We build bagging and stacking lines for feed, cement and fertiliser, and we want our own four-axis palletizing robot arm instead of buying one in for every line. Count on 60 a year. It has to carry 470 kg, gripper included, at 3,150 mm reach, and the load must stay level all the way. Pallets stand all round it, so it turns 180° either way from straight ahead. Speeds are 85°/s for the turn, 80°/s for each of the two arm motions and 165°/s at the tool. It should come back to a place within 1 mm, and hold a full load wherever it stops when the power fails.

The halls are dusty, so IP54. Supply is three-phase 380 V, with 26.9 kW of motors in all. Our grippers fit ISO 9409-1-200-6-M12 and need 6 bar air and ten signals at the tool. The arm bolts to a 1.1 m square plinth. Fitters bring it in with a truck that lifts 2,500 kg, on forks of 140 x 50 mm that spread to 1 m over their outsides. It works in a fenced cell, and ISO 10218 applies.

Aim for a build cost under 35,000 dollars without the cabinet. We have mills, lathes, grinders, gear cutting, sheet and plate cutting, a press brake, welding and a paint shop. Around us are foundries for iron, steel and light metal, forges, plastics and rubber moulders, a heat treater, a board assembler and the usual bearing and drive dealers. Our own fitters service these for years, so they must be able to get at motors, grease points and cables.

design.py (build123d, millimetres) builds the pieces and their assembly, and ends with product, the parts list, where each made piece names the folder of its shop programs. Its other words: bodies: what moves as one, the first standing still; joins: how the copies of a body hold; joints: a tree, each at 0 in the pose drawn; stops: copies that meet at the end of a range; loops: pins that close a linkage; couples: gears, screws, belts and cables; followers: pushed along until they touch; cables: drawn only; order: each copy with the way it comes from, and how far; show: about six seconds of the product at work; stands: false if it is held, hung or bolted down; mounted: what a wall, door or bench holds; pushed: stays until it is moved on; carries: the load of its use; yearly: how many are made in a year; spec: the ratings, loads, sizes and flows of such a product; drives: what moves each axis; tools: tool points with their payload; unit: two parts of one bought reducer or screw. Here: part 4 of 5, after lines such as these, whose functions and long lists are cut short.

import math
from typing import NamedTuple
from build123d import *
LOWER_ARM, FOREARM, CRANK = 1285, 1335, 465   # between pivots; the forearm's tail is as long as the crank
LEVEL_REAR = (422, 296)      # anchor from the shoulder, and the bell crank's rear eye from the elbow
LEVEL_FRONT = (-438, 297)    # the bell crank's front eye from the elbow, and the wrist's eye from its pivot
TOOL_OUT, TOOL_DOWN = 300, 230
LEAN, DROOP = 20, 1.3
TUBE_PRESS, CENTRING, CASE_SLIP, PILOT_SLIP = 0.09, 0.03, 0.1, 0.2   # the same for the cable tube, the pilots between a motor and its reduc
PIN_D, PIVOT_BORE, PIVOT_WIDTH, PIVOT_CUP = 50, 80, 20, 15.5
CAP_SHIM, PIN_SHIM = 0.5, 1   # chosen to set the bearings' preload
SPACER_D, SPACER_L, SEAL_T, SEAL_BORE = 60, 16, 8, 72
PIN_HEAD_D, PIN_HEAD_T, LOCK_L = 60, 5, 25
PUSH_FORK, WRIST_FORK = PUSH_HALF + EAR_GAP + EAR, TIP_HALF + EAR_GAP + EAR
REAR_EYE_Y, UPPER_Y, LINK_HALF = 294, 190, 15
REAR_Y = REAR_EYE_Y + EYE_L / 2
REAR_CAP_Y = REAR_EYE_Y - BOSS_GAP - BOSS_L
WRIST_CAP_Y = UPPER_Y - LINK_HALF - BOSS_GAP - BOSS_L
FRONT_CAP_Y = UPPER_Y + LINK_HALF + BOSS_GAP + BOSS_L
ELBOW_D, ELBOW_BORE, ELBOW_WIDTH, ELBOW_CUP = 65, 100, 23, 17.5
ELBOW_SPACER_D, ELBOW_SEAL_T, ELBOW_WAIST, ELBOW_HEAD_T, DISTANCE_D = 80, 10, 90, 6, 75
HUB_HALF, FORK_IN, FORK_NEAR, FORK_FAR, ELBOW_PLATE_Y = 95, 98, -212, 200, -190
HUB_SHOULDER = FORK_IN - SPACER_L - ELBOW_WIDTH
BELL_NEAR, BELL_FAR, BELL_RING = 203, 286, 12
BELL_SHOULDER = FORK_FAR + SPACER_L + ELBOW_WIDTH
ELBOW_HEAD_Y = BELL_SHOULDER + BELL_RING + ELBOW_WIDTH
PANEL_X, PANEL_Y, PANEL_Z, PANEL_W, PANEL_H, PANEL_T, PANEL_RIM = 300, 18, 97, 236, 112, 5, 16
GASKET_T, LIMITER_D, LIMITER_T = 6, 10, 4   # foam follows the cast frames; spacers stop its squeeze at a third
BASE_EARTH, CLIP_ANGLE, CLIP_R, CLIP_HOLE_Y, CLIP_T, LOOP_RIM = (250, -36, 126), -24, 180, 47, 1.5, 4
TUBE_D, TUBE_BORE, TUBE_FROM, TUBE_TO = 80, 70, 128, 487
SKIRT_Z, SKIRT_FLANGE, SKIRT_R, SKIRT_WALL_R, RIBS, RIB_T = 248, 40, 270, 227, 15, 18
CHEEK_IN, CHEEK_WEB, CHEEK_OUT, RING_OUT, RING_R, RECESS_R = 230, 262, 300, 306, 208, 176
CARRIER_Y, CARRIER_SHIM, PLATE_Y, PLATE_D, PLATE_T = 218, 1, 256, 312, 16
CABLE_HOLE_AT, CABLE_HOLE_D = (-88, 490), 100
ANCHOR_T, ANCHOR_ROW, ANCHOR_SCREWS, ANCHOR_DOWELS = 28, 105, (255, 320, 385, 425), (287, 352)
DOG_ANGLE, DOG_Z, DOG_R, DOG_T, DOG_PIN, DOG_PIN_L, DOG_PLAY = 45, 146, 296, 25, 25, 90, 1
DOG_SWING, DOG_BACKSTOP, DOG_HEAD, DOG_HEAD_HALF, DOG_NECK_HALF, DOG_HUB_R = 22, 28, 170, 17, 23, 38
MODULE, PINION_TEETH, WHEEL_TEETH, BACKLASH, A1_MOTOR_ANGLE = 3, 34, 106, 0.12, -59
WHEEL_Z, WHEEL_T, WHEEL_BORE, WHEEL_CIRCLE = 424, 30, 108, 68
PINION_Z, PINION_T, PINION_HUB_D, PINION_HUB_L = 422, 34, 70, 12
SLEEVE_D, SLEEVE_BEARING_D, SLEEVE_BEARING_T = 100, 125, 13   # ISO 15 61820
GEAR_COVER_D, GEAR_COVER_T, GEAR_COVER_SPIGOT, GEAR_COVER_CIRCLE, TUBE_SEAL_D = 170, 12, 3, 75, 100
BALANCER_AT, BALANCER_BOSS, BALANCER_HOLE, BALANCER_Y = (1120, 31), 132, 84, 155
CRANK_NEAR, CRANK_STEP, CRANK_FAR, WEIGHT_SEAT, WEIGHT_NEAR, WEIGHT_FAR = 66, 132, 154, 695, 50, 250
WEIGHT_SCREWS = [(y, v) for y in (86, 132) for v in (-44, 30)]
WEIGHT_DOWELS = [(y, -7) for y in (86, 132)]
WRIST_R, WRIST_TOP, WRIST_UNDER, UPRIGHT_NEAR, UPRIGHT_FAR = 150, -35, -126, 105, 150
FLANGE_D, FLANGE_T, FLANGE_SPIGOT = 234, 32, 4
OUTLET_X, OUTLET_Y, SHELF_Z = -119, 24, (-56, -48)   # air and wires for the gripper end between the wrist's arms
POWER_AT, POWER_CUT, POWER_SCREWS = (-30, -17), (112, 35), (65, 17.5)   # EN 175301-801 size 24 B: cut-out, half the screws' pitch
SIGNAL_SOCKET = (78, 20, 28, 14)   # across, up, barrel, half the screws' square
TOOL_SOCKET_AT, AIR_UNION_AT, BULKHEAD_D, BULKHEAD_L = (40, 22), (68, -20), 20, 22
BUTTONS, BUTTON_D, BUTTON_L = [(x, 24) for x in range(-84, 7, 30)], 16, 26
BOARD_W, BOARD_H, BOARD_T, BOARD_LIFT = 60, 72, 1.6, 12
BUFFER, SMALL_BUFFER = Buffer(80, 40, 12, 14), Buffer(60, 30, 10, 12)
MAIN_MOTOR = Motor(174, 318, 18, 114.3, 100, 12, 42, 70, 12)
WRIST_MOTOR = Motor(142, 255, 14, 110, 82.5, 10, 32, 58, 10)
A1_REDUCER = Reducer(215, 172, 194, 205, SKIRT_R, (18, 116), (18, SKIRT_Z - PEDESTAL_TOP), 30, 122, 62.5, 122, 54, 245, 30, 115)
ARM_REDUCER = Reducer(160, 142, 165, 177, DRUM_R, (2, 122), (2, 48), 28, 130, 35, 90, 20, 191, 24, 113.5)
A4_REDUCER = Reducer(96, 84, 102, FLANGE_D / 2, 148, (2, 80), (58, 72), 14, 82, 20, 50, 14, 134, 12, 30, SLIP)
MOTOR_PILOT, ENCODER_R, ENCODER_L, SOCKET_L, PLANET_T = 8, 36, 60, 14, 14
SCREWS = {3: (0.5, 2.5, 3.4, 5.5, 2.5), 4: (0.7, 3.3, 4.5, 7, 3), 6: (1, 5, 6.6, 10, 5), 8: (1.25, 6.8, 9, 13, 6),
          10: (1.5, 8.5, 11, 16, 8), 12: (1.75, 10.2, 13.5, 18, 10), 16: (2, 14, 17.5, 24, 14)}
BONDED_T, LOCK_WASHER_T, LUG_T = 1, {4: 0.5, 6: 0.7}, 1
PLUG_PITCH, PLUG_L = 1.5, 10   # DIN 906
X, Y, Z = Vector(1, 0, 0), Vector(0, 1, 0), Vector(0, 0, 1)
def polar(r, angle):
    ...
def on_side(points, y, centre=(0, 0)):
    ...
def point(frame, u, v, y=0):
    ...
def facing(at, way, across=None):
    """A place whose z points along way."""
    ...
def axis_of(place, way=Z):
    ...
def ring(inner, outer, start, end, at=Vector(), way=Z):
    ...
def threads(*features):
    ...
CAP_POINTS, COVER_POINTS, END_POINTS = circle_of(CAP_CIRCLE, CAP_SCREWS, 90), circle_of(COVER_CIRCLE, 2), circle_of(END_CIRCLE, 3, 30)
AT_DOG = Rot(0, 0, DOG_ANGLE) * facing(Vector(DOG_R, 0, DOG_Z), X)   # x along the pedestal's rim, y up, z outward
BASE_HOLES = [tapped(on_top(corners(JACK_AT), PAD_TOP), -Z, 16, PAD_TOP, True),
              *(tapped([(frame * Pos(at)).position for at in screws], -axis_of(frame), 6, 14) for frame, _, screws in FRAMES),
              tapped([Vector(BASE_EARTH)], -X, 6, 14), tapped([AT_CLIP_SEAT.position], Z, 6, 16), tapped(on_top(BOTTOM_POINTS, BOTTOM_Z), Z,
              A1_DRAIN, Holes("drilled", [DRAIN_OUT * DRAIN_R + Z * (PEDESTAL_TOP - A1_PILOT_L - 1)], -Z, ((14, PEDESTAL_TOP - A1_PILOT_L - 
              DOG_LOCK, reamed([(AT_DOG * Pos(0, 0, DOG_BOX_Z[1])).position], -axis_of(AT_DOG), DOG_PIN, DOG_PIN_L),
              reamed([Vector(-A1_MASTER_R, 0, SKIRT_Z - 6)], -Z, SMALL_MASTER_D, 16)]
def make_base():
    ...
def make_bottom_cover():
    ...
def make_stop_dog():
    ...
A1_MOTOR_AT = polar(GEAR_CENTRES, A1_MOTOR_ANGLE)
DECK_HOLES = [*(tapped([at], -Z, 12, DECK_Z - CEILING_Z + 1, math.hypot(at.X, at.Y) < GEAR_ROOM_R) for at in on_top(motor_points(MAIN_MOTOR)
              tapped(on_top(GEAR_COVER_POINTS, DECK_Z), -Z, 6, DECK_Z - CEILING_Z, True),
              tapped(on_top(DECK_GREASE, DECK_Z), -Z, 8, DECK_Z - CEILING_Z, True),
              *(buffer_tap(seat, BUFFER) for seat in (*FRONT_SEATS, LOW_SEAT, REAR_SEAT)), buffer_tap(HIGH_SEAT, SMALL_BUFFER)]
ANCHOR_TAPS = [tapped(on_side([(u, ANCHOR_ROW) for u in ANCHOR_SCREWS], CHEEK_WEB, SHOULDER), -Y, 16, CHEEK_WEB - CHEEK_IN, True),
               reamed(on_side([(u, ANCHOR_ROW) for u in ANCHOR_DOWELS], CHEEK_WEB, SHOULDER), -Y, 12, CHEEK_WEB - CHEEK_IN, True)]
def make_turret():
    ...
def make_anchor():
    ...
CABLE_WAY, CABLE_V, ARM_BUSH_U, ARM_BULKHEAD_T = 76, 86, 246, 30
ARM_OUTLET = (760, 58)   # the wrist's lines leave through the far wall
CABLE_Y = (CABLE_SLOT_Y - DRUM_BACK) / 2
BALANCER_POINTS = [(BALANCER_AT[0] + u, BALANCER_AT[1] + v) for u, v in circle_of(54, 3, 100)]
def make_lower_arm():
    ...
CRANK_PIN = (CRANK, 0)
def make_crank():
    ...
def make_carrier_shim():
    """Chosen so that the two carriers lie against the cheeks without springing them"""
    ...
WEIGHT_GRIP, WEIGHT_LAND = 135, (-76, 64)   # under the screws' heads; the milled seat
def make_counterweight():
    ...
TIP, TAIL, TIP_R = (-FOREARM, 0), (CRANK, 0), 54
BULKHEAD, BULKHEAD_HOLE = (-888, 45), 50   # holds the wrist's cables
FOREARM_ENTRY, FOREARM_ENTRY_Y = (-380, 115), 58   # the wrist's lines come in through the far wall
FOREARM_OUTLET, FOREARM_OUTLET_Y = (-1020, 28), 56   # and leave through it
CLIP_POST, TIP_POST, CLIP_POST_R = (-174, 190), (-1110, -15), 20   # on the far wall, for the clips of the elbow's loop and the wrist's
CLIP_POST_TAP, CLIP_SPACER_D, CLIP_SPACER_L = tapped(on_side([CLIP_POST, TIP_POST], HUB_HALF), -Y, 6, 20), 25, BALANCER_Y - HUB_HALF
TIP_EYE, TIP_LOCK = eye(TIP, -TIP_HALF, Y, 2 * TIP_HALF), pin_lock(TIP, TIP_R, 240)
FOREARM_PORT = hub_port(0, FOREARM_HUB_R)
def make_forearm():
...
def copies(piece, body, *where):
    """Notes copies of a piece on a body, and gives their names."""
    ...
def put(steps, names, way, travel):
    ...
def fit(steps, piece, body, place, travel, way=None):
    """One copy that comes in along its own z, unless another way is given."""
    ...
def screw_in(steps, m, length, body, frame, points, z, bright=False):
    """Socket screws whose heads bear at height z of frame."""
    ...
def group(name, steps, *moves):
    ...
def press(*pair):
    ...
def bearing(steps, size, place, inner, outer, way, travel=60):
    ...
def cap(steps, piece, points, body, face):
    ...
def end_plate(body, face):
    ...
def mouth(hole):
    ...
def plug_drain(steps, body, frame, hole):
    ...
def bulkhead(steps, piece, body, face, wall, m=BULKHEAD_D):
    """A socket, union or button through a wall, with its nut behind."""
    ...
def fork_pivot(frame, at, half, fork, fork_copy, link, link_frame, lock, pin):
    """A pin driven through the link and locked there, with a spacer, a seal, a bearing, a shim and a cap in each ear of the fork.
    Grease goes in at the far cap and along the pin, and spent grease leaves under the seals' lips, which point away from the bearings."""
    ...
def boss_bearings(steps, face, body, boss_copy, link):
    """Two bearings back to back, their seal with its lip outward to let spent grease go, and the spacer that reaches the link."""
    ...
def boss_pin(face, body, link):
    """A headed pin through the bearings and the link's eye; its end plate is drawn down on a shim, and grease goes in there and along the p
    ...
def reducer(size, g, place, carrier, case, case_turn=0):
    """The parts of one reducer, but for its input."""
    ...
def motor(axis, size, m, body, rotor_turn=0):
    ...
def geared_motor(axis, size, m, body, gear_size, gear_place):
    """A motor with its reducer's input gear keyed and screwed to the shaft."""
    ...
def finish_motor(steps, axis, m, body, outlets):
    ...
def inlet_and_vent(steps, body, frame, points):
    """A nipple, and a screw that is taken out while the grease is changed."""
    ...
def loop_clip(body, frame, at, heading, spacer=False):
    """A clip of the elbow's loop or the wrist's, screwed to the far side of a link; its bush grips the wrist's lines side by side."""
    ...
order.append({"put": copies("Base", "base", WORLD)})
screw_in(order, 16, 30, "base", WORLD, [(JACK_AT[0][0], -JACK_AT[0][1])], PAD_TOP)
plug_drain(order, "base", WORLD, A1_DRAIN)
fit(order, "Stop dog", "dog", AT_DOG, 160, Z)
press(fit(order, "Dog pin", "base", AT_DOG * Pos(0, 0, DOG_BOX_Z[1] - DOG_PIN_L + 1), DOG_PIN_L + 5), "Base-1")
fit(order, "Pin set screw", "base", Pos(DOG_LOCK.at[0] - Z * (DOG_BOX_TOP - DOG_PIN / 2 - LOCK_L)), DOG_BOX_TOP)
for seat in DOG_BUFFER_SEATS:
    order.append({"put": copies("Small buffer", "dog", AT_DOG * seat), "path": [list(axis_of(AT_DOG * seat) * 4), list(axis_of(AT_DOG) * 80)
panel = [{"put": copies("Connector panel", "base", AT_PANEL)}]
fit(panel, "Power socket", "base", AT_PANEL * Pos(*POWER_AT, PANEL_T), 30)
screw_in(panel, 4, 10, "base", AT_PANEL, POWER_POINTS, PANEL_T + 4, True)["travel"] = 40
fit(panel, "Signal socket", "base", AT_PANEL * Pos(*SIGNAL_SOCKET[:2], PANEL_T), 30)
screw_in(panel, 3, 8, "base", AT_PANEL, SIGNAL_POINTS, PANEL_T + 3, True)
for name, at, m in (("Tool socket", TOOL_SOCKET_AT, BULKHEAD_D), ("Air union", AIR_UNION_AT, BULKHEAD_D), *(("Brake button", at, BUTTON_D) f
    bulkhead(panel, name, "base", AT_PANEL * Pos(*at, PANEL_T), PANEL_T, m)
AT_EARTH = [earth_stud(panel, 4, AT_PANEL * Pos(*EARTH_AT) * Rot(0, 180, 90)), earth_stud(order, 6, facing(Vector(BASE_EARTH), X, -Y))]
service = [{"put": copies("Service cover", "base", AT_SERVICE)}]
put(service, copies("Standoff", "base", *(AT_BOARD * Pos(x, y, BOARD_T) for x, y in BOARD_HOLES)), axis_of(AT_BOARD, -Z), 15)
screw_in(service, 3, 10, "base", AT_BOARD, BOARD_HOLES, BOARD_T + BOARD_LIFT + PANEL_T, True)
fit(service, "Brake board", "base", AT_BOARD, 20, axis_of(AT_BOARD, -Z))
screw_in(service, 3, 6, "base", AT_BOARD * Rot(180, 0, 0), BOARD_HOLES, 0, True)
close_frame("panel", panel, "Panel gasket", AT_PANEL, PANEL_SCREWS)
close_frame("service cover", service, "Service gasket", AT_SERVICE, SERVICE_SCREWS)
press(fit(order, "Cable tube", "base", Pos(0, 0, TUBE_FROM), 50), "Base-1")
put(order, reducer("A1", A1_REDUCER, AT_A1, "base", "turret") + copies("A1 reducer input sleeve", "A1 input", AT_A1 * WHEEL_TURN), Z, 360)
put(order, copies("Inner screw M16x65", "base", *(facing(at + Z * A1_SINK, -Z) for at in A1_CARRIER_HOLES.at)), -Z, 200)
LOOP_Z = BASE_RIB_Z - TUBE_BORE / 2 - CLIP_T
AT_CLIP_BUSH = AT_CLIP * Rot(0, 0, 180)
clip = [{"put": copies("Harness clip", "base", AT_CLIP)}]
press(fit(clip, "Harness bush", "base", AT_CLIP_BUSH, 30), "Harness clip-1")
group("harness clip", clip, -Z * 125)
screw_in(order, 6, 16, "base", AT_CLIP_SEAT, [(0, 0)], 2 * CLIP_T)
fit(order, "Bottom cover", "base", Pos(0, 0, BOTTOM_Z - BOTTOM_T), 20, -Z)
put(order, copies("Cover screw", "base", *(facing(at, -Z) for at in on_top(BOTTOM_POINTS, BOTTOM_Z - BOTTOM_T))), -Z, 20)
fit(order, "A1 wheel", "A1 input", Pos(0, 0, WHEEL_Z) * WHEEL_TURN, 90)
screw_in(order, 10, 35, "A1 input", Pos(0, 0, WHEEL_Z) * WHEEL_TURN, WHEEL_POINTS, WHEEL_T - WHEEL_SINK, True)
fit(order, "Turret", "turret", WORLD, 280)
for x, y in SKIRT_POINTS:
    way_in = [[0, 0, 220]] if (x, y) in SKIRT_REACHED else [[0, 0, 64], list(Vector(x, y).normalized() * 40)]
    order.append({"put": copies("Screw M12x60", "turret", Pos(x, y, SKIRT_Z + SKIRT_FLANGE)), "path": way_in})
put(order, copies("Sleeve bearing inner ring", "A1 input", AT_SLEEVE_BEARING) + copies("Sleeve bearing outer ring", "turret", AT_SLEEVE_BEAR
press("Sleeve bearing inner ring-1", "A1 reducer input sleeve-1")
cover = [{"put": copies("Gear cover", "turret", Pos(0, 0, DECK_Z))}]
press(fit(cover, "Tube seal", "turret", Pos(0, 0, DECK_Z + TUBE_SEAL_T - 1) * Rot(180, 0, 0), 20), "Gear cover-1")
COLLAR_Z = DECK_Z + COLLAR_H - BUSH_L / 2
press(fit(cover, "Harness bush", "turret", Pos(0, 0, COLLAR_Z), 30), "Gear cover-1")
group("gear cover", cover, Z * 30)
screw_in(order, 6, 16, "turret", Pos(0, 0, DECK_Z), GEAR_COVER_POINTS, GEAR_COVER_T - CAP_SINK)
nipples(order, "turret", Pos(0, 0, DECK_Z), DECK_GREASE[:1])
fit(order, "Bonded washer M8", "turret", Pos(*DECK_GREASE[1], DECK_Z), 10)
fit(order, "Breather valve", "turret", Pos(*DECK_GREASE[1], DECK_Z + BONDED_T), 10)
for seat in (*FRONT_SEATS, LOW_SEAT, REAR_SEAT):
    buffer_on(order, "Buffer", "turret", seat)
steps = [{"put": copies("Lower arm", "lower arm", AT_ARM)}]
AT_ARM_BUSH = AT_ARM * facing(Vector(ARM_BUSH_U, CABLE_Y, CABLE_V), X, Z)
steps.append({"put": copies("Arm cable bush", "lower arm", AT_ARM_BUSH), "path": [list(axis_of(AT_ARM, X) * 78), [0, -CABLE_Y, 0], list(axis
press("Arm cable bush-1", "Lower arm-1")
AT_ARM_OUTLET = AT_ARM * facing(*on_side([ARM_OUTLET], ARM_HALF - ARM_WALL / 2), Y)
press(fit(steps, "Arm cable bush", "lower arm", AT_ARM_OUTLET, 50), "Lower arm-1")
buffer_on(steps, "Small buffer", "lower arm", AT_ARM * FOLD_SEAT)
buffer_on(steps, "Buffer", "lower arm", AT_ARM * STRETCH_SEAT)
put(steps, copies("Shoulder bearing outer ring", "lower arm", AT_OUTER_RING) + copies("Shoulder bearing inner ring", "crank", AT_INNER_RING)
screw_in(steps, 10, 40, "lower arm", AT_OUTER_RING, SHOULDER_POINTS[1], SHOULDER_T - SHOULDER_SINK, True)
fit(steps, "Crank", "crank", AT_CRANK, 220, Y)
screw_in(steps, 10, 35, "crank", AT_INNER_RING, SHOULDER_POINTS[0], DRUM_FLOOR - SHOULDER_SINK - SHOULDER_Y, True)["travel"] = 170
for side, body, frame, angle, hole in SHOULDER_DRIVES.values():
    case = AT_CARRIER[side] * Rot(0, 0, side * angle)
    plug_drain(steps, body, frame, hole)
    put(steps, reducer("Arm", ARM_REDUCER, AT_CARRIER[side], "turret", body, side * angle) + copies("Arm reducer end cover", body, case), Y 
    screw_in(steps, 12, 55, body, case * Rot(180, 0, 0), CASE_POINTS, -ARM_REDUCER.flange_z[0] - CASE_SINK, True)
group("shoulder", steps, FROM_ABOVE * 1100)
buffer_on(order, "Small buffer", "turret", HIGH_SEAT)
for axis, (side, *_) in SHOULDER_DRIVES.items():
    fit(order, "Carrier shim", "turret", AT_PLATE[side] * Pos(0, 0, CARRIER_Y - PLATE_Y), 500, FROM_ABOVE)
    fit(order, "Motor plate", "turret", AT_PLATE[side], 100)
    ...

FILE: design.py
# levelling anchor
AT_ANCHOR_FOOT = facing(point(AT_SHOULDER, 0, ANCHOR_ROW, CHEEK_WEB), Y)
AT_ANCHOR_CAP = AT_SHOULDER * facing(*on_side([LEVEL_REAR], REAR_CAP_Y), -Y)
for u in ANCHOR_DOWELS:
    press(fit(order, "Dowel", "turret", AT_ANCHOR_FOOT * Pos(u, 0, -18), 30), "Turret-1")
fit(order, "Anchor", "turret", AT_SHOULDER, 80, Y)
screw_in(order, 16, 50, "turret", AT_ANCHOR_FOOT, [(u, 0) for u in ANCHOR_SCREWS], ANCHOR_T)
boss_bearings(order, AT_ANCHOR_CAP, "turret", "Anchor-1", "rear link")

# elbow: forearm and bell crank on one shaft; the seals' lips point outward, and let spent grease go
along = lambda y, side: AT_BELL * facing(Y * y, Y * side)
QUAD_TURN = Rot(0, 0, 120)   # puts the thick lines in the middle of the bend to the outlet
AT_FOREARM_BUSH = AT_FOREARM * facing(*on_side([BULKHEAD], 0), -X, -Z) * QUAD_TURN
steps = [{"put": copies("Forearm", "forearm", AT_FOREARM)},
         {"put": copies("Forearm cable bush", "forearm", AT_FOREARM_BUSH), "path": [list(axis_of(AT_FOREARM, -X) * 100), list(axis_of(AT_FOREARM) * 120)]}]
press("Forearm cable bush-1", "Forearm-1")
AT_FOREARM_ENTRY = AT_FOREARM * facing(*on_side([FOREARM_ENTRY], FOREARM_ENTRY_Y), -Y)
AT_FOREARM_OUTLET = AT_FOREARM * facing(*on_side([FOREARM_OUTLET], FOREARM_OUTLET_Y), Y, -Z) * QUAD_TURN
for place in (AT_FOREARM_ENTRY, AT_FOREARM_OUTLET):
    press(fit(steps, "Forearm cable bush", "forearm", place, 40, Y), "Forearm-1")
fit(steps, "Grease nipple", "forearm", AT_FOREARM * mouth(FOREARM_PORT), 10)
for side in (-1, 1):
    bearing(steps, "Elbow", along(side * (HUB_SHOULDER + ELBOW_WIDTH), -side), "lower arm", "forearm", Y * side)
    press(fit(steps, "Elbow seal", "forearm", along(side * (HUB_HALF - 1 - ELBOW_SEAL_T), side), 20, Y * side), "Forearm-1")
    fit(steps, "Elbow spacer", "lower arm", along(side * FORK_IN, -side), 20, Y * side)
    if side < 0:
        fit(steps, "Hub distance tube", "lower arm", along(-HUB_SHOULDER, 1), 170)
group("forearm", steps, axis_of(AT_ARM, X) * 250)
AT_ARM_CLIP, AT_FOREARM_CLIP = loop_clip("lower arm", AT_ARM, BALANCER_POINTS[1], 120), loop_clip("forearm", AT_FOREARM, CLIP_POST, 210, spacer=True)
steps = [{"put": copies("Bell crank", "bell crank", AT_BELL)}]
fit(steps, "Grease nipple", "bell crank", AT_BELL * mouth(BELL_PORT), 10)
bearing(steps, "Elbow", along(FORK_FAR + SPACER_L, 1), "lower arm", "bell crank", -Y)
press(fit(steps, "Elbow seal", "bell crank", along(BELL_NEAR + 1 + ELBOW_SEAL_T, -1), 20, -Y), "Bell crank-1")
fit(steps, "Elbow spacer", "lower arm", along(FORK_FAR, 1), 20, -Y)
fit(steps, "Bell distance ring", "lower arm", along(BELL_SHOULDER, 1), 60)
bearing(steps, "Elbow", along(ELBOW_HEAD_Y, -1), "lower arm", "bell crank", Y)
AT_REAR_CAP, AT_FRONT_CAP = AT_BELL * facing(*on_side([LEVEL_REAR], REAR_CAP_Y), -Y), AT_BELL * facing(*on_side([LEVEL_FRONT], FRONT_CAP_Y), Y)
boss_bearings(steps, AT_REAR_CAP, "bell crank", "Bell crank-1", "rear link")
boss_bearings(steps, AT_FRONT_CAP, "bell crank", "Bell crank-1", "upper link")
group("bell crank", steps, Y * 100)
fit(order, "Elbow shaft", "lower arm", along(ELBOW_PLATE_Y + 1, 1), 500)
end_plate("lower arm", along(ELBOW_PLATE_Y, 1))
cap(order, "Elbow cover", COVER_POINTS, "lower arm", along(FORK_NEAR, -1))
cap(order, "Elbow cover", COVER_POINTS, "bell crank", along(BELL_FAR, 1))

# push link, counterweight, rear levelling link
fit(order, "Push link", "push link", AT_PUSH, 200, axis_of(AT_CRANK, X))
fork_pivot(AT_CRANK, CRANK_PIN, PUSH_FORK, "crank", "Crank-1", "push link", AT_PUSH, PUSH_LOCKS[0], "Push pin")
fork_pivot(AT_FOREARM, TAIL, PUSH_FORK, "forearm", "Forearm-1", "push link", AT_PUSH, PUSH_LOCKS[1], "Push pin")
AT_WEIGHT_SEAT = AT_CRANK * facing(X * WEIGHT_SEAT, X)
for y, v in WEIGHT_DOWELS:
    press(fit(order, "Dowel", "crank", AT_WEIGHT_SEAT * Pos(y, v, -20), 30), "Crank-1")
fit(order, "Counterweight", "crank", AT_CRANK, 60, axis_of(AT_CRANK, X))
screw_in(order, 16, 160, "crank", AT_WEIGHT_SEAT, WEIGHT_SCREWS, WEIGHT_GRIP, True)
fit(order, "Rear link", "rear link", AT_REAR, 60, Y)
boss_pin(AT_ANCHOR_CAP, "turret", "rear link")
boss_pin(AT_REAR_CAP, "bell crank", "rear link")

# A1 motor with its pinion; its power socket faces the open rear of the turret
PINION_TURN = MESH + 180 / PINION_TEETH
steps = [{"put": motor("A1", "Main", MAIN_MOTOR, "turret", PINION_TURN - 90)}]
AT_PINION = Pos(*A1_MOTOR_AT, PINION_Z) * Rot(0, 0, PINION_TURN)
fit(steps, "A1 pinion", "A1 rotor", AT_PINION, 70, -Z)
fit(steps, "Set screw", "A1 rotor", AT_PINION * facing(Vector(-MAIN_MOTOR.shaft / 2 - 12, 0, -PINION_HUB_L / 2), -X), 20)
group("A1 motor", steps, Z * 450)
finish_motor(order, "A1", MAIN_MOTOR, "turret", (-Z, on_side([polar(1, 150)], 0)[0]))

# wrist, built on the bench, and the upper levelling link
steps = [{"put": copies("Wrist housing", "wrist", AT_WRIST)}]
put(steps, reducer("A4", A4_REDUCER, AT_A4, "flange", "wrist"), -Z, 120)
screw_in(steps, 10, 35, "wrist", AT_A4 * Rot(180, 0, 0), A4_CASE_POINTS, -A4_REDUCER.flange_z[0])
fit(steps, "Tool flange", "flange", AT_FLANGE, 20, -Z)
plug_drain(steps, "flange", AT_FLANGE, FLANGE_DRAIN)
screw_in(steps, 10, 35, "flange", AT_A4 * Rot(180, 0, 0), A4_CARRIER_POINTS, FLANGE_T - FLANGE_SINK, True)
inlet_and_vent(steps, "wrist", AT_MOTOR["A4"], WRIST_GREASE)
AT_OUTLET = {kind: AT_WRIST * facing(Vector(OUTLET_X, side * OUTLET_Y, SHELF_Z[0]), -Z) for kind, side in (("air", 1), ("tool", -1))}
for name, kind in (("Air union", "air"), ("Tool socket", "tool")):
    bulkhead(steps, name, "wrist", AT_OUTLET[kind], SHELF_Z[1] - SHELF_Z[0])
steps += [{"group": "A4 motor", "steps": geared_motor("A4", "Wrist", WRIST_MOTOR, "wrist", "A4", AT_A4)}, {"put": ["@A4 motor"], "from": list(Z), "travel": 480}]
finish_motor(steps, "A4", WRIST_MOTOR, "wrist", (X, X))
AT_WRIST_CAP = AT_WRIST * facing(*on_side([LEVEL_FRONT], WRIST_CAP_Y), -Y)
boss_bearings(steps, AT_WRIST_CAP, "wrist", "Wrist housing-1", "upper link")
group("wrist", steps, -X * 200)
fork_pivot(AT_WRIST, (0, 0), WRIST_FORK, "wrist", "Wrist housing-1", "forearm", AT_FOREARM, TIP_LOCK, "Wrist shaft")
fit(order, "Upper link", "upper link", AT_UPPER, 150, Z)

boss_pin(AT_FRONT_CAP, "bell crank", "upper link")
boss_pin(AT_WRIST_CAP, "wrist", "upper link")
AT_TIP_CLIP, AT_WRIST_CLIP = loop_clip("forearm", AT_FOREARM, TIP_POST, 30, spacer=True), loop_clip("wrist", AT_WRIST, CLIP_PAD, -30)

# ================================================================ harness
# The cabinet (left out) feeds the panel at the back of the base:
#   3 x 400 V from four servo amplifiers, 26 A rated and 65 A peak for A1 to A3, 15 and 38 A for A4: power socket, one 4 x 6 mm2 cable a motor, with earth;
#   four brake outputs of 24 V 1 A, each through two contacts of the safety relay: signal socket, brake board, each motor's signal cable;
#   a 24 V 5 A release supply, live only while the key is turned and the amplifiers' contactor is open: signal socket, brake board, the four brake buttons;
#   5 V 1 A and four serial lines for the encoders, and four inputs for the motors' thermal protectors: signal socket, brake board, each motor's signal cable;
#   3.6 V encoder backup from the cell on the brake board;
#   24 V 3 A with ten signals, and air at 6 bar, for the gripper: tool socket and air union, to their like under the wrist.
# A stop button makes the amplifiers brake the axes; the brakes close in 0.05 s against their 36 V clamps, and only then does the contactor open (stop category 1).
# Bushes grip the harness in the base, on the turret, and at both ends of its run in the lower arm and in the forearm. With its loop in the base it twists with A1 over a metre, 180 degrees either way.
# The wrist's lines hang in a bow under the shoulder and cross it on its axis; the edges that they pass are fettled round. They cross the elbow in a free loop, 810 long between a clip on each arm, that goes round
# the far elbow boss like a clock spring. From 20 to 160 degrees between the arms it only opens and closes: nothing slides, it stays 15 off the boss, and its radius is 125 or more,
# nine diameters of the power cable. They cross the wrist's pivot in a like loop, 430 long between a clip on the forearm and one on the wrist, whose radius is 90 or more; beyond it
# nothing moves. The lines are of robot grade, and laced side by side into a band in both loops; the lacing isn't drawn
SHEATH = "#9c2228 rubber"
BOARD_PLUGS = {"A1": (22, 21), "A2": (22, 7), "A3": (22, -7), "A4": (22, -21)}
BOARD_INLET, BOARD_SUPPLY, BOARD_BUTTONS = (-24, -10), (-25, 17), (-15, 13)
LOOP = [((70, -175), -163), ((-70, -172), 163), ((-172, -78), 95), ((-146, -20), 42), ((-75, 0), 0)]   # place and heading, clockwise under the ribs
SHOULDER_BOW = [(-80, 595, CABLE_Y + 6, 162), (-205, 625, CABLE_Y, 150)]   # x, z, y and heading: the slack that A2 takes up as it leans forward
BAND_Y = BALANCER_Y + CLIP_T + TUBE_BORE / 2
ELBOW_LOOP = {"lower arm": [(-142, -145, 327), (2, -186, 3)], "forearm": [(135, 124, 132), (2, 188, 175)]}   # place from the elbow's axis, and heading
WRIST_LOOP = {"forearm": (129, -16, 208), "wrist": (-110, -70, 172)}   # the same from the wrist's pivot
# From the wrist's clip through the upright's window and behind the motor, clear of the forearm when it stands upright: place and way
WRIST_WAYS = {"power": [((-273, 125, 43), (0.2, -1, 0.9)), ((-195, 6, 91), (0, -1, 0.2)), ((-192, -100, 158), (-0.6, -0.9, 1))],
              "signal": [((-257, 118, 64), (0.5, -1, 0.5)), ((-210, 13, 121), (-0.1, -1, 0.4)), ((-216, -54, 198), (-0.2, -0.2, 1))],
              "air": [((-260, 139, 65), (0.6, -1, 0.7)), ((-165, 53, 36), (1, -0.6, -0.5))],
              "tool": [((-248, 139, 76), (0.8, -1, 0.3)), ((-166, 32, 46), (0.7, -1, -0.7))]}


def cable(d, *nodes, finish=SHEATH):
    return {"d": d, "finish": finish, "through": [[body, list(Vector(at)), list(Vector(way).normalized())] for body, at, way in nodes]}


def through(body, place, at=(0, 0)):
    """A point of a cable that runs along a place's z, so far from its middle."""
    return body, (place * Pos(at)).position, axis_of(place)


def on_link(body, frame, u, v, y, heading, at=(0, 0)):
    """A point of a cable in a link, heading so many degrees from the link's line."""
    return through(body, frame * Pos(u, y, v) * Rot(0, -heading, 0) * facing(Vector(), X, Z), at)


def in_base(at, heading, z=LOOP_Z):
    return facing(Vector(*at, z), Vector(*polar(1, heading)), -Z)


def in_band(body, frame, u, v, y, heading, at):
    """The same as on_link, where the lines lie side by side across the arm."""
    return through(body, frame * Pos(u, y, v) * Rot(0, -heading, 0) * facing(Vector(), X, -Y), at)


def over_elbow(row, quad):
    """Out of the lower arm's far wall, through both clips and the loop between them, and into the forearm's far wall."""
    (u0, v0), (u1, v1) = ARM_OUTLET, FOREARM_ENTRY
    clip = [through("lower arm", AT_ARM_CLIP * Pos(0, 0, z) * Rot(180, 0, 0), row) for z in (BUSH_L / 2, -BUSH_L / 2)]
    return [in_band("lower arm", AT_ARM, u0 - 80, v0, -12, 0, row), *(through("lower arm", AT_ARM_OUTLET * Pos(0, 0, z), row) for z in (-20, 20)),
            in_band("lower arm", AT_ARM, u0 + 82, v0, BAND_Y, 0, row), *clip,
            *(in_band("lower arm", AT_ARM, LOWER_ARM + u, v, BAND_Y, heading, row) for u, v, heading in ELBOW_LOOP["lower arm"]),
            *(in_band("forearm", AT_FOREARM, u, v, BAND_Y, heading, row) for u, v, heading in ELBOW_LOOP["forearm"]),
            *(through("forearm", AT_FOREARM_CLIP * Pos(0, 0, z), row) for z in (-BUSH_L / 2, BUSH_L / 2)), in_band("forearm", AT_FOREARM, u1 + 105, v1, BAND_Y, 180, row),
            *(through("forearm", AT_FOREARM_ENTRY * Pos(0, 0, z), quad) for z in (-15, 15)), in_band("forearm", AT_FOREARM, u1 - 60, v1, -16, 180, quad)]


def over_wrist(row, quad):
    """Out of the forearm's far wall, and through both clips and the loop between them."""
    (u0, v0), (u, v, heading), (x, z, way) = FOREARM_OUTLET, *WRIST_LOOP.values()
    first, last = ([through(body, place * Pos(0, 0, end) * Rot(180, 0, 0), row) for end in (BUSH_L / 2, -BUSH_L / 2)] for body, place in (("forearm", AT_TIP_CLIP), ("wrist", AT_WRIST_CLIP)))
    return [through("forearm", AT_FOREARM * facing(Vector(u0 + 60, -20, v0 + 4), -X, -Z) * QUAD_TURN, quad), *(through("forearm", AT_FOREARM_OUTLET * Pos(0, 0, end), quad) for end in (-15, 15)),
            through("forearm", AT_FOREARM * facing(Vector(u0 - 20, 140, v0 + 12), Vector(-0.8, 1, 0.2), -X), quad), *first,
            in_band("forearm", AT_FOREARM, u - FOREARM, v, BAND_Y, heading, row), in_band("wrist", AT_WRIST, x, z, BAND_Y, way, row), *last]


def to_wrist(kind):
    """From the top of the cable tube through both arms."""
    row, quad = ROW[kind], QUAD[kind]
    nodes = [*(on_link("turret", WORLD, *node, row) for node in SHOULDER_BOW),
             on_link("lower arm", AT_ARM, 20, 12, CABLE_Y, 24, row), on_link("lower arm", AT_ARM, 130, 56, CABLE_Y, 19, row),
             *(through("lower arm", AT_ARM_BUSH * Pos(0, 0, z), row) for z in (-20, 20)), *over_elbow(row, quad), through("forearm", AT_FOREARM_BUSH, quad), *over_wrist(row, quad)]
    return nodes + [("wrist", (AT_WRIST * Pos(at)).position, way) for at, way in WRIST_WAYS[kind]]


def to_motor(axis, power):
    """From the top of the cable tube to a motor on the turret, under the crank and clear of the stop lugs."""
    if axis == "A1" and power:
        return [("turret", (66, -45, 550), (1, -0.4, 0)), ("turret", (150, -62, 520), (1, -0.1, -0.15)), ("turret", (236, -125, 545), (0.45, -1, 0.7))]
    if axis == "A1":
        return [("turret", (14, -70, 556), (-0.1, -1, 0.1)), ("turret", (10, -165, 578), (0, -1, 0.6)), ("turret", (6, -218, 700), Z), ("turret", (8, -234, 822), (0.15, -0.1, 1))]
    side, x = (-1 if axis == "A2" else 1), CABLE_HOLE_AT[0] + (6 if power else 26)
    return [("turret", (-10 if power else 12, side * 70, 548), (-0.1, side, 0)), ("turret", (x + 40, side * 165, 505), (-0.5, side, -0.4)), ("turret", (x, side * CHEEK_WEB, CABLE_HOLE_AT[1] - 4), (-0.1, side, 0)),
            ("turret", (x - 14, side * 335, 505), (-0.4, side, 0.35)),
            ("turret", (-228, side * 425, 590), (-0.8, side, 0.5)) if power else ("turret", (-165, side * 540, 640), (-0.3, side, 0.5))]


def behind_panel(at, depth):
    return through("base", AT_PANEL * Pos(*at, PANEL_T - depth) * Rot(180, 0, 0))


def behind_board(at):
    return through("base", AT_BOARD * Pos(at) * Rot(180, 0, 0))


def from_board(at, r, z):
    """From a plug of the board round the base's far side, with slack for the service cover to come out."""
    return [behind_board(at), *(through("base", in_base(polar(radius, angle), angle - 90 - turn, z)) for radius, angle, turn in ((r - 20, 126, 45), (r - 50, 100, 0), (r, 70, 0), (r, 36, 0)))]


def line(axis, kind):
    at, k = BUNDLE[axis, kind], list(SLOTS).index(axis)
    if kind == "signal":
        start = [*from_board(BOARD_PLUGS[axis], 205, 78 - 10 * k), through("base", in_base(polar(CLIP_R + 5, 4), -90), at)]
    else:
        pin, depth = {"power": ((POWER_AT[0] + 42 - 22 * k, POWER_AT[1]), 18), "air": (AIR_UNION_AT, BULKHEAD_L), "tool": (TOOL_SOCKET_AT, BULKHEAD_L)}[kind]
        start = [behind_panel(pin, depth)]
    if kind in AT_OUTLET:
        end = through("wrist", AT_OUTLET[kind] * Pos(0, 0, -BULKHEAD_L))
    else:
        plug, outlet = plugs[axis, "Power plug" if kind == "power" else "Encoder plug"]
        end = "wrist" if axis == "A4" else "turret", plug, -outlet
    return cable(LINE_D[kind], *start, through("base", AT_CLIP_BUSH, at), *(through("base", in_base(*node), at) for node in LOOP),
                 ("base", (*at, TUBE_FROM), Z), ("turret", (*at, COLLAR_Z), Z), *(to_wrist(kind) if axis == "A4" else to_motor(axis, kind == "power")), end)


def to_board(d, start, plug, r, z):
    return cable(d, *start, *((body, at, -way) for body, at, way in from_board(plug, r, z)[::-1]))


cables = [line(axis, kind) for axis, kind in BUNDLE]
cables += [to_board(d, [behind_panel(SIGNAL_SOCKET[:2], 18)], plug, r, 36) for d, plug, r in ((SIGNAL_D, BOARD_INLET, 215), (5, BOARD_SUPPLY, 200))]
cables += [to_board(LEAD_D, [behind_panel((x, y + 2 * s), BUTTON_L), ("base", (244, PANEL_Y + x + 14, 102 + 2 * s), (-1, 0.7, -0.6))], (BOARD_BUTTONS[0] + s, BOARD_BUTTONS[1]), 222, 46 + 4 * k + s)
           for k, (x, y) in enumerate(BUTTONS) for s in (-1, 1)]
cables += [cable(EARTH_D, behind_panel((POWER_AT[0] + end, POWER_AT[1] + 10), 18), *(("base", *bend) for bend in bends),
                 *(("base", (lug * Pos(x, 0, 0)).position, axis_of(lug, -X)) for x in (LUG_BARREL + 2, 0)), finish="#7fb021 plastic")
           for lug, end, bends in zip(AT_EARTH, (50, -50), ([((268, 70, 98), Y), ((286, 108, 104), (1, 0.4, -0.3))], [((264, -75, 107), (-0.4, -0.1, 1))]))]


def laid(name, piece):
    return [place * piece for place in places[name]]


if __name__ == "__main__":
    assembly = Compound(children=[
        *laid("Base", make_base()),  # Base
        *laid("Turret", make_turret()),  # Turret
        *laid("Anchor", make_anchor()),  # Anchor
        *laid("Lower arm", make_lower_arm()),  # Lower arm
        *laid("Crank", make_crank()),  # Crank
        *laid("Counterweight", make_counterweight()),  # Counterweight
        *laid("Forearm", make_forearm()),  # Forearm
        *laid("Push link", make_push_link()),  # Push link
        *laid("Rear link", make_rear_link()),  # Rear link
        *laid("Upper link", make_upper_link()),  # Upper link
        *laid("Bell crank", make_bell_crank()),  # Bell crank
        *laid("Wrist housing", make_wrist_housing()),  # Wrist housing
        *laid("Tool flange", make_tool_flange()),  # Tool flange
        *laid("Motor plate", make_motor_plate()),  # Motor plate
        *laid("Pivot cap", make_pivot_cap()),  # Pivot cap
        *laid("Greasing cap", make_greasing_cap()),  # Greasing cap
        *laid("Boss cap", make_boss_cap()),  # Boss cap
        *laid("Elbow cover", make_elbow_cover()),  # Elbow cover
        *laid("End plate", make_end_plate()),  # End plate
        *laid("Gear cover", make_gear_cover()),  # Gear cover
        *laid("Link pin", make_link_pin()),  # Link pin
        *laid("Push pin", make_push_pin()),  # Push pin
        *laid("Wrist shaft", make_wrist_shaft()),  # Wrist shaft
        *laid("Elbow shaft", make_elbow_shaft()),  # Elbow shaft
        *laid("Pivot spacer", make_pivot_spacer()),  # Pivot spacer
        *laid("Elbow spacer", make_elbow_spacer()),  # Elbow spacer
        *laid("Hub distance tube", make_hub_distance_tube()),  # Hub distance tube
        *laid("Bell distance ring", make_bell_distance_ring()),  # Bell distance ring
        *laid("Cable tube", make_cable_tube()),  # Cable tube
        *laid("A1 pinion", make_a1_pinion()),  # A1 pinion
        *laid("A1 wheel", make_a1_wheel()),  # A1 wheel
        *laid("Connector panel", make_connector_panel()),  # Connector panel
        *laid("Panel gasket", make_panel_gasket()),  # Panel gasket
        *laid("Brake board", make_brake_board()),  # Brake board
        *laid("Service cover", make_service_cover()),  # Service cover
        *laid("Service gasket", make_service_gasket()),  # Service gasket
        *laid("Bottom cover", make_bottom_cover()),  # Bottom cover
        *laid("Carrier shim", make_carrier_shim()),  # Carrier shim
        *laid("Stop dog", make_stop_dog()),  # Stop dog
        *laid("Main motor housing", make_motor_housing(MAIN_MOTOR)),  # Main motor housing
        *laid("Main motor stator", make_motor_stator(MAIN_MOTOR)),  # Main motor stator
        *laid("Main motor brake", make_motor_brake(MAIN_MOTOR)),  # Main motor brake
        *laid("Main motor rotor", make_motor_rotor(MAIN_MOTOR)),  # Main motor rotor
        *laid("Main motor bearing", ring(*MOTOR_BEARING[:2], 0, MOTOR_BEARING[2])),  # Main motor bearing
        *laid("Main motor encoder", make_encoder()),  # Main motor encoder
        *laid("Main motor O-ring", make_o_ring(MAIN_MOTOR.spigot - CENTRING - 3.1, 2)),  # Main motor O-ring
        *laid("Forearm motor housing", make_motor_housing(MAIN_MOTOR)),  # Forearm motor housing
        *laid("Forearm motor stator", make_motor_stator(MAIN_MOTOR)),  # Forearm motor stator
        *laid("Forearm motor brake", make_motor_brake(MAIN_MOTOR)),  # Forearm motor brake
        *laid("Forearm motor rotor", make_motor_rotor(MAIN_MOTOR)),  # Forearm motor rotor
        *laid("Forearm motor bearing", ring(*MOTOR_BEARING[:2], 0, MOTOR_BEARING[2])),  # Forearm motor bearing
        *laid("Forearm motor encoder", make_encoder()),  # Forearm motor encoder
        *laid("Forearm motor O-ring", make_o_ring(MAIN_MOTOR.spigot - CENTRING - 3.1, 2)),  # Forearm motor O-ring
        *laid("Wrist motor housing", make_motor_housing(WRIST_MOTOR)),  # Wrist motor housing
        *laid("Wrist motor stator", make_motor_stator(WRIST_MOTOR)),  # Wrist motor stator
        *laid("Wrist motor brake", make_motor_brake(WRIST_MOTOR)),  # Wrist motor brake
        *laid("Wrist motor rotor", make_motor_rotor(WRIST_MOTOR)),  # Wrist motor rotor
        *laid("Wrist motor bearing", ring(*MOTOR_BEARING[:2], 0, MOTOR_BEARING[2])),  # Wrist motor bearing
        *laid("Wrist motor encoder", make_encoder()),  # Wrist motor encoder
        *laid("Wrist motor O-ring", make_o_ring(WRIST_MOTOR.spigot - CENTRING - 3.1, 2)),  # Wrist motor O-ring
        *laid("A1 reducer case", make_reducer_case(A1_REDUCER, A1_CASE_TAPS)),  # A1 reducer case
        *laid("A1 reducer carrier", make_reducer_carrier(A1_REDUCER, A1_CARRIER_TAPS, A1_FOOT)),  # A1 reducer carrier
        *laid("A1 reducer main bearing", make_reducer_bearing(A1_REDUCER)),  # A1 reducer main bearing
        *laid("A1 reducer disc", make_reducer_disc(A1_REDUCER)),  # A1 reducer disc
        *laid("A1 reducer crankshaft", make_reducer_crankshaft(A1_REDUCER)),  # A1 reducer crankshaft
        *laid("A1 reducer seal", make_reducer_seal(A1_REDUCER)),  # A1 reducer seal
        *laid("A1 reducer face O-ring", make_o_ring(2 * A1_REDUCER.face_seal - FACE_CORD, FACE_CORD)),  # A1 reducer face O-ring
        *laid("A1 reducer O-ring", make_reducer_o_ring(A1_REDUCER)),  # A1 reducer O-ring
        *laid("Arm reducer case", make_reducer_case(ARM_REDUCER, ARM_CASE_HOLES)),  # Arm reducer case
        *laid("Arm reducer end cover", make_reducer_end_cover(ARM_REDUCER)),  # Arm reducer end cover
        *laid("Arm reducer carrier", make_reducer_carrier(ARM_REDUCER, ARM_CARRIER_TAPS, ARM_FOOT)),  # Arm reducer carrier
        *laid("Arm reducer main bearing", make_reducer_bearing(ARM_REDUCER)),  # Arm reducer main bearing
        *laid("Arm reducer disc", make_reducer_disc(ARM_REDUCER)),  # Arm reducer disc
        *laid("Arm reducer crankshaft", make_reducer_crankshaft(ARM_REDUCER)),  # Arm reducer crankshaft
        *laid("Arm reducer seal", make_reducer_seal(ARM_REDUCER)),  # Arm reducer seal
        *laid("Arm reducer face O-ring", make_o_ring(2 * ARM_REDUCER.face_seal - FACE_CORD, FACE_CORD)),  # Arm reducer face O-ring
        *laid("Arm reducer O-ring", make_reducer_o_ring(ARM_REDUCER)),  # Arm reducer O-ring
        *laid("A4 reducer case", make_reducer_case(A4_REDUCER, A4_CASE_HOLES)),  # A4 reducer case
        *laid("A4 reducer carrier", make_reducer_carrier(A4_REDUCER, A4_CARRIER_TAPS, A4_FOOT)),  # A4 reducer carrier
        *laid("A4 reducer main bearing", make_reducer_bearing(A4_REDUCER)),  # A4 reducer main bearing
        *laid("A4 reducer disc", make_reducer_disc(A4_REDUCER)),  # A4 reducer disc
        *laid("A4 reducer crankshaft", make_reducer_crankshaft(A4_REDUCER)),  # A4 reducer crankshaft
        *laid("A4 reducer seal", make_reducer_seal(A4_REDUCER)),  # A4 reducer seal
        *laid("A4 reducer face O-ring", make_o_ring(2 * A4_REDUCER.face_seal - FACE_CORD, FACE_CORD)),  # A4 reducer face O-ring
        *laid("A4 reducer O-ring", make_reducer_o_ring(A4_REDUCER)),  # A4 reducer O-ring
        *laid("A1 reducer input sleeve", make_a1_input_sleeve()),  # A1 reducer input sleeve
        *laid("Arm reducer input gear", make_input_gear(ARM_REDUCER, MAIN_MOTOR, CARRIER_Y - PLATE_Y + MOTOR_PILOT + 3, 1)),  # Arm reducer input gear
        *laid("A4 reducer input gear", make_input_gear(A4_REDUCER, WRIST_MOTOR, WRIST_TOP - A4_FACE - MOTOR_PILOT - 3, -1)),  # A4 reducer input gear
        *laid("Pivot bearing cone", make_cone(PIN_D, PIVOT_BORE, PIVOT_WIDTH, PIVOT_CUP)),  # Pivot bearing cone

        *laid("Pivot bearing cup", make_cup(PIVOT_BORE, PIVOT_WIDTH, PIVOT_CUP)),  # Pivot bearing cup
        *laid("Elbow bearing cone", make_cone(ELBOW_D, ELBOW_BORE, ELBOW_WIDTH, ELBOW_CUP)),  # Elbow bearing cone
        *laid("Elbow bearing cup", make_cup(ELBOW_BORE, ELBOW_WIDTH, ELBOW_CUP)),  # Elbow bearing cup
        *laid("Sleeve bearing inner ring", make_ball_ring(SLEEVE_D / 2, SLEEVE_D / 2 + 3.5, SLEEVE_D / 2 + 10.2)),  # Sleeve bearing inner ring
        *laid("Sleeve bearing outer ring", make_ball_ring(SLEEVE_BEARING_D / 2, SLEEVE_D / 2 + 9, SLEEVE_D / 2 + 10.25)),  # Sleeve bearing outer ring
        *laid("Shoulder bearing inner ring", make_shoulder_inner_ring()),  # Shoulder bearing inner ring
        *laid("Shoulder bearing outer ring", make_shoulder_outer_ring()),  # Shoulder bearing outer ring
        *laid("Ear seal", make_lip_seal(SPACER_D, PIVOT_BORE, SEAL_T)),  # Ear seal
        *laid("Boss seal", make_lip_seal(SPACER_D, SEAL_BORE, SEAL_T)),  # Boss seal
        *laid("Elbow seal", make_lip_seal(ELBOW_SPACER_D, ELBOW_BORE, ELBOW_SEAL_T)),  # Elbow seal
        *laid("Tube seal", make_lip_seal(TUBE_D, TUBE_SEAL_D, TUBE_SEAL_T)),  # Tube seal
        *laid("Power plug", make_plug(POWER_THREAD)),  # Power plug
        *laid("Encoder plug", make_plug(SIGNAL_THREAD)),  # Encoder plug
        *laid("Power socket", make_power_socket()),  # Power socket
        *laid("Signal socket", make_socket(SIGNAL_SOCKET)),  # Signal socket
        *laid("Tool socket", make_bulkhead(15, 10)),  # Tool socket
        *laid("Air union", make_bulkhead(AIR_D, 16)),  # Air union
        *laid("Brake button", make_brake_button()),  # Brake button
        *laid("Panel nut M16", make_nut(BUTTON_D)),  # Panel nut M16
        *laid("Panel nut M20", make_nut(BULKHEAD_D)),  # Panel nut M20
        *laid("Standoff", make_standoff()),  # Standoff
        *laid("Grease nipple", make_grease_nipple()),  # Grease nipple
        *laid("Breather valve", make_breather()),  # Breather valve
        *laid("Drain plug M12", make_drain_plug(12)),  # Drain plug M12
        *laid("Drain plug M20", make_drain_plug(20)),  # Drain plug M20
        *laid("Buffer", make_buffer(BUFFER)),  # Buffer
        *laid("Small buffer", make_buffer(SMALL_BUFFER)),  # Small buffer
        *laid("Dog pin", make_dowel(DOG_PIN, DOG_PIN_L)),  # Dog pin
        *laid("Dowel", make_dowel(12, 40)),  # Dowel
        *laid("Cap shim", ring(36, PIVOT_BORE / 2 - 0.1, 0, CAP_SHIM)),  # Cap shim
        *laid("Pin shim", ring(20, PIN_D / 2 - 0.1, 0, PIN_SHIM)),  # Pin shim
        *laid("Bonded washer M8", ring(4.35, 7, 0, BONDED_T)),  # Bonded washer M8
        *laid("Gasket limiter", ring(3.2, LIMITER_D / 2, 0, LIMITER_T)),  # Gasket limiter
        *laid("Harness clip", make_harness_clip()),  # Harness clip
        *laid("Harness bush", make_cable_bush(TUBE_BORE, BUSH_L, [(at, LINE_D[kind]) for (_, kind), at in BUNDLE.items()])),  # Harness bush
        *laid("Clip spacer", ring(3.2, CLIP_SPACER_D / 2, 0, CLIP_SPACER_L)),  # Clip spacer
        *laid("Loop bush", make_loop_bush()),  # Loop bush
        *laid("Arm cable bush", make_cable_bush(CABLE_WAY, 40, ways_of(ROW))),  # Arm cable bush
        *laid("Forearm cable bush", make_cable_bush(BULKHEAD_HOLE, 30, ways_of(QUAD))),  # Forearm cable bush
        *laid("Lock washer M4", ring(2.15, 4, 0, LOCK_WASHER_T[4])),  # Lock washer M4
        *laid("Lock washer M6", ring(3.2, 5.5, 0, LOCK_WASHER_T[6])),  # Lock washer M6
        *laid("Cable lug M4", make_cable_lug(4)),  # Cable lug M4
        *laid("Cable lug M6", make_cable_lug(6)),  # Cable lug M6
        *laid("Earth stud M4", make_screw(4, 6)),  # Earth stud M4
        *laid("Earth stud M6", make_screw(6, 12)),  # Earth stud M6
        *laid("Pin set screw", make_set_screw(8, LOCK_L)),  # Pin set screw
        *laid("Inner screw M3x10", make_screw(3, 10)),  # Inner screw M3x10
        *laid("Set screw", make_set_screw(6, 12)),  # Set screw
        *laid("Screw M6x16", make_screw(6, 16)),  # Screw M6x16
        *laid("Screw M6x20", make_screw(6, 20)),  # Screw M6x20
        *laid("Screw M6x80", make_screw(6, 80)),  # Screw M6x80
        *laid("Cover screw", make_button_screw(6, 10)),  # Cover screw
        *laid("Screw M8x12", make_screw(8, 12)),  # Screw M8x12
        *laid("Screw M8x20", make_screw(8, 20)),  # Screw M8x20
        *laid("Screw M10x35", make_screw(10, 35)),  # Screw M10x35
        *laid("Screw M12x35", make_screw(12, 35)),  # Screw M12x35
        *laid("Screw M12x60", make_screw(12, 60)),  # Screw M12x60
        *laid("Screw M16x30", make_screw(16, 30)),  # Screw M16x30
        *laid("Screw M16x50", make_screw(16, 50)),  # Screw M16x50
        *laid("Screw M16x60", make_screw(16, 60)),  # Screw M16x60
        *laid("Inner screw M3x6", make_screw(3, 6)),  # Inner screw M3x6
        *laid("Inner screw M3x8", make_screw(3, 8)),  # Inner screw M3x8
        *laid("Inner screw M4x10", make_screw(4, 10)),  # Inner screw M4x10
        *laid("Inner screw M10x35", make_screw(10, 35)),  # Inner screw M10x35
        *laid("Inner screw M10x40", make_screw(10, 40)),  # Inner screw M10x40
        *laid("Inner screw M12x55", make_screw(12, 55)),  # Inner screw M12x55
        *laid("Inner screw M16x65", make_screw(16, 65)),  # Inner screw M16x65
        *laid("Inner screw M16x160", make_screw(16, 160)),  # Inner screw M16x160
    ])

RED, BLACK, STEEL = "#c8343a paint", "#26272a paint", "steel"   # black marks the forearm's motor, whose brake is weaker
IRON, SHAFT, C45 = "ductile iron", "alloy steel 42CrMo4", "steel C45"
MADE = {**{name: (IRON, RED) for name in ("Base", "Turret", "Anchor", "Lower arm", "Crank", "Forearm", "Push link", "Rear link", "Upper link", "Bell crank")},
        "Counterweight": ("mild steel S235", RED), "Wrist housing": ("aluminium A356", RED),
        **{name: (C45, RED) for name in ("Tool flange", "Motor plate", "Pivot cap", "Elbow cover", "End plate", "Gear cover")},
        **{name: (SHAFT, STEEL) for name in ("Link pin", "Push pin", "Wrist shaft", "Elbow shaft")},
        **{name: (C45, "blackened steel") for name in ("Pivot spacer", "Elbow spacer", "Hub distance tube", "Bell distance ring", "Cable tube")},
        "A1 pinion": (SHAFT, STEEL), "A1 wheel": (SHAFT, STEEL),
        "Connector panel": ("mild steel S235", RED), "Panel gasket": ("foam", "black rubber"), "Brake board": ("FR4", "green plastic"),
        "Greasing cap": (C45, RED), "Boss cap": (C45, RED), "Service cover": ("mild steel S235", RED), "Service gasket": ("foam", "black rubber"),
        "Bottom cover": ("steel DC01", RED), "Carrier shim": ("steel DC01", STEEL), "Stop dog": (SHAFT, RED)}
pieces = {name: {"folder": name.lower().replace(" ", "_"), "material": material, "finish": finish} for name, (material, finish) in MADE.items()}
for name, features in {"Base": BASE_HOLES, "Turret": [*DECK_HOLES, *ANCHOR_TAPS]}.items():
    pieces[name]["threads"] = threads(*features)


def buy(name, what, grams, finish=STEEL, material="steel", **more):
    pieces[name] = {"bought": what, "material": material, "finish": finish, "grams": grams, **more}


def thread(male, d, pitch, start, way, length):
    return [{"male": male, "d": d, "pitch": pitch, "from": list(start), "to": list(start + way * length)}]


RUBBER = {"finish": "black rubber", "material": "rubber NBR"}
for size, m, what, grams in (("Main", MAIN_MOTOR, "AC servo motor 400 V 7.5 kW, 48 N m to 1500 rpm, 119 N m peak, 4000 rpm at most, with thermal protector, 24 V 80 N m brake and absolute encoder", (14000, 17000, 4500, 11000)),
                             ("Forearm", MAIN_MOTOR, "AC servo motor 400 V 7.5 kW, 48 N m to 1500 rpm, 119 N m peak, 4000 rpm at most, with thermal protector, 24 V 40 N m brake and absolute encoder, painted black", (14000, 17000, 4500, 11000)),
                             ("Wrist", WRIST_MOTOR, "AC servo motor 400 V 4.4 kW, 17.5 N m to 2400 rpm, 45 N m peak, 4000 rpm at most, with thermal protector, 24 V 25 N m brake and absolute encoder", (6500, 8000, 2200, 5000))):
    buy(f"{size} motor housing", what, grams[0], BLACK if size == "Forearm" else RED, "aluminium", threads=thread(True, POWER_THREAD, POWER_PITCH, socket_at(m), -Y, THREAD_L))
    buy(f"{size} motor stator", what, grams[1], "copper")
    buy(f"{size} motor brake", what, grams[2], "blackened steel")
    buy(f"{size} motor rotor", what, grams[3], threads=threads(shaft_tap(m)))
    buy(f"{size} motor bearing", what, 410)
    buy(f"{size} motor encoder", what, 450, BLACK if size == "Forearm" else RED, "aluminium", threads=thread(True, SIGNAL_THREAD, SIGNAL_PITCH, ENCODER_SOCKET, -Y, THREAD_L))
    buy(f"{size} motor O-ring", what, 1, **RUBBER)
for size, what, grams, case_taps, carrier_taps in (
        ("A1", "hollow cycloidal reducer 9 kN m, 67.5:1, with main bearings for a tilt of 35 kN m", (61000, 68000, 3700, 7800, 3100), [A1_CASE_TAPS], [A1_CARRIER_TAPS]),
        ("Arm", "cycloidal reducer 300:1, 9 kN m at 15 rpm, 12.5 at 5 rpm, 22.5 peak, with main bearings for a tilt of 15 kN m", (21100, 44400, 3400, 7700, 2600), [], [ARM_CARRIER_TAPS]),
        ("A4", "cycloidal reducer 1.6 kN m, 110:1, with main bearings for a tilt of 4 kN m", (9900, 10200, 900, 1800, 600), [], [A4_CARRIER_TAPS])):
    buy(f"{size} reducer case", what, grams[0], RED, threads=threads(*case_taps))
    buy(f"{size} reducer carrier", what, grams[1], RED if size == "A1" else STEEL, threads=threads(*carrier_taps))
    for part, weight in zip(("main bearing", "disc", "crankshaft"), grams[2:]):
        buy(f"{size} reducer {part}", what, weight)
    buy(f"{size} reducer seal", what, 150, **RUBBER)
    buy(f"{size} reducer O-ring", what, 4, **RUBBER)
    buy(f"{size} reducer face O-ring", what, 8, **RUBBER)
buy("A1 reducer input sleeve", pieces["A1 reducer case"]["bought"], 7400, threads=threads(SLEEVE_TAPS))
buy("Arm reducer end cover", pieces["Arm reducer case"]["bought"], 2200)
buy("Arm reducer input gear", pieces["Arm reducer case"]["bought"], 1800)
buy("A4 reducer input gear", pieces["A4 reducer case"]["bought"], 600)
for part, share in (("cone", 0.65), ("cup", 0.35)):
    buy(f"Pivot bearing {part}", "tapered roller bearing 32010 X, 50 x 80 x 20", round(370 * share))
    buy(f"Elbow bearing {part}", "tapered roller bearing 32013 X, 65 x 100 x 23", round(630 * share))
for part in ("inner", "outer"):
    buy(f"Sleeve bearing {part} ring", "ball bearing 61820, 100 x 125 x 13", 155)
for part, grams, taps in (("inner", 4900, [SHOULDER_RING_TAPS]), ("outer", 6500, [])):
    buy(f"Shoulder bearing {part} ring", "sealed crossed roller bearing 160 x 295 x 35 with fixing holes, C 104 kN, C0 173 kN", grams, threads=threads(*taps))
for name, sizes in (("Ear seal", "60 x 80 x 8"), ("Boss seal", "60 x 72 x 8"), ("Elbow seal", "80 x 100 x 10"), ("Tube seal", "80 x 100 x 10")):
    buy(name, f"radial lip seal DIN 3760 NBR {sizes}", 25, **RUBBER)
buy("Power plug", "keyed angle plug M40 with cable clamp, 4 poles, 630 V 75 A", 260, RED, "zinc", threads=thread(False, POWER_THREAD, POWER_PITCH, Vector(), Z, THREAD_L))
buy("Encoder plug", "keyed angle plug M16 with cable clamp, 12 poles, 60 V 3 A", 45, RED, "zinc", threads=thread(False, SIGNAL_THREAD, SIGNAL_PITCH, Vector(), Z, THREAD_L))
buy("Power socket", "keyed flange socket size 24 B with gasket, 12 poles and earth, 1000 V 70 A", 420, "aluminium", "aluminium")
buy("Signal socket", "keyed flange socket with gasket, 26 poles, 60 V 7.5 A", 70, "aluminium", "aluminium")
buy("Tool socket", "sealed keyed bulkhead socket M20, 12 poles, 60 V 3 A", 45, "zinc", "zinc", threads=thread(True, BULKHEAD_D, 1.5, Vector(), -Z, BULKHEAD_L))
buy("Air union", "sealed push-in bulkhead union M20 for 12 mm hose, 10 bar", 55, "brass", "brass", threads=thread(True, BULKHEAD_D, 1.5, Vector(), -Z, BULKHEAD_L))
buy("Brake button", "sealed push button switch 16 mm, spring return, 36 V 2 A, IP67", 14, threads=thread(True, BUTTON_D, 1, Vector(), -Z, BUTTON_L - 6))
for m in (12, 20):
    buy(f"Drain plug M{m}", f"taper plug DIN 906 M{m} x {PLUG_PITCH}", round(m * m / 19), "#a8242b paint", threads=thread(True, m, PLUG_PITCH, Vector(), -Z, PLUG_L))
buy("Standoff", "hexagon standoff M3 x 12, tapped through", 2, "brass", "brass", threads=thread(False, 3, 0.5, Vector(), Z, BOARD_LIFT))
buy("Grease nipple", "grease nipple DIN 71412 A M8", 6, RED, threads=thread(True, 8, 1.25, Vector(), -Z, 7))
buy("Breather valve", "spring-loaded gearbox breather valve M8, opens at 0.2 bar", 14, "brass", "brass", threads=thread(True, 8, 1.25, Vector(), -Z, 8))
for name, b, grams in (("Buffer", BUFFER, 340), ("Small buffer", SMALL_BUFFER, 160)):
    buy(name, f"solid polyurethane stop buffer {b.d} x {b.high}, 90 Shore A, on a steel plate with M{b.stud} stud", grams, "#b52d33 plastic", "TPU",
        threads=thread(True, b.stud, SCREWS[b.stud][0], Vector(), -Z, b.stud_l))
buy("Dog pin", f"hardened dowel pin DIN 6325 {DOG_PIN} m6 x {DOG_PIN_L}", 345)
buy("Cap shim", "laminated shim ring 72 x 80 x 0.5", 4)
buy("Pin shim", "shim ring DIN 988 40 x 50 x 1", 5)
buy("Gasket limiter", f"spacer sleeve 6.4 x {LIMITER_D} x {LIMITER_T}", 1.5)
buy("Harness clip", "band clip DIN 3016 70 x 16", 55, "zinc steel")
for name, d, grams in (("Harness bush", TUBE_BORE, 65), ("Arm cable bush", CABLE_WAY, 230), ("Forearm cable bush", BULKHEAD_HOLE, 70)):
    buy(name, f"slit cable grommet with strain relief for a hole of {d}", grams, **RUBBER)
buy("Clip spacer", f"spacer sleeve 6.4 x {CLIP_SPACER_D} x {CLIP_SPACER_L}", 215, "zinc steel")
buy("Loop bush", f"slit four-way rubber insert with two rims, for a band clip of {TUBE_BORE}", 110, **RUBBER)
buy("Bonded washer M8", "bonded sealing washer M8", 0.6)
for m, length in ((4, 6), (6, 12)):
    buy(f"Lock washer M{m}", f"toothed lock washer DIN 6798 A M{m}", 0.2)
    buy(f"Cable lug M{m}", f"ring terminal DIN 46234 {m}-6", 1.5, "zinc", "copper")
    pieces[f"Earth stud M{m}"] = {"bought": f"ISO4762 M{m}x{length}"}
pieces.update({"Dowel": {"bought": "ISO2338 12x40"}, "Set screw": {"bought": "ISO4026 M6x12"}, "Pin set screw": {"bought": f"ISO4026 M8x{LOCK_L}"},
               "Cover screw": {"bought": "ISO7380 M6x10"},
               "Panel nut M16": {"bought": "ISO4035 M16x1"}, "Panel nut M20": {"bought": "ISO4035 M20x1.5"}})
for name in places:   # class 12.9; those in view are painted with the arm
    if "screw M" in name or "Screw M" in name:
        pieces[name] = {"bought": "ISO4762 " + name.split()[-1], "finish": "blackened steel" if "Inner" in name else "#a8242b paint"}


def hinge(name, on, moves, at, axis, **more):
    return {"name": name, "type": "hinge", "on": on, "moves": moves, "at": list(at), "axis": list(axis), **more}


def closing(between, at):
    return {"between": between, "at": list(at), "axis": list(Y)}


TOOL_POINT = point(AT_WRIST, -TOOL_OUT, -TOOL_DOWN)
# A2 counts forward from upright, -40 to +90; A3 counts up from level, +15 to -115; the controller keeps 20 to 160 degrees between the arms.
product = {
    "name": "Four-axis palletizing robot, 470 kg",
    "yearly": 60,
    "pieces": pieces,
    "bodies": bodies,
    "joins": joins,
    "joints": [
        hinge("A1", "base", "turret", Z * SKIRT_Z, Z, range=[-180, 180]),
        hinge("A2", "turret", "lower arm", AT_SHOULDER.position, -Y, range=[LEAN - 40, LEAN + 90], after={"A3": DROOP - 30}),
        hinge("A3", "turret", "crank", AT_SHOULDER.position, Y, range=[DROOP - 115, DROOP + 15], after={"A2": LEAN + 45}),
        hinge("elbow", "lower arm", "forearm", AT_BELL.position, Y),
        hinge("crank pin", "crank", "push link", AT_PUSH.position, Y),
        hinge("bell pivot", "lower arm", "bell crank", point(AT_BELL, 0, 0, BELL_SHOULDER), Y),
        hinge("anchor pin", "turret", "rear link", point(AT_REAR, 0, 0, REAR_Y), Y),
        hinge("front pin", "bell crank", "upper link", point(AT_UPPER, 0, 0, UPPER_Y), Y),
        hinge("wrist pivot", "forearm", "wrist", AT_WRIST.position, Y),
        hinge("A4", "wrist", "flange", AT_A4.position, Z, range=[-360, 360]),
        hinge("A1 dog", "base", "dog", AT_DOG.position, axis_of(AT_DOG), range=[-DOG_SWING, DOG_SWING], holds_by="load"),
        hinge("A1 input", "turret", "A1 input", Z * WHEEL_Z, Z),
        *(hinge(f"{axis} rotor", "wrist" if axis == "A4" else "turret", f"{axis} rotor", place.position, Y if axis in ("A2", "A3") else Z) for axis, place in AT_MOTOR.items())],
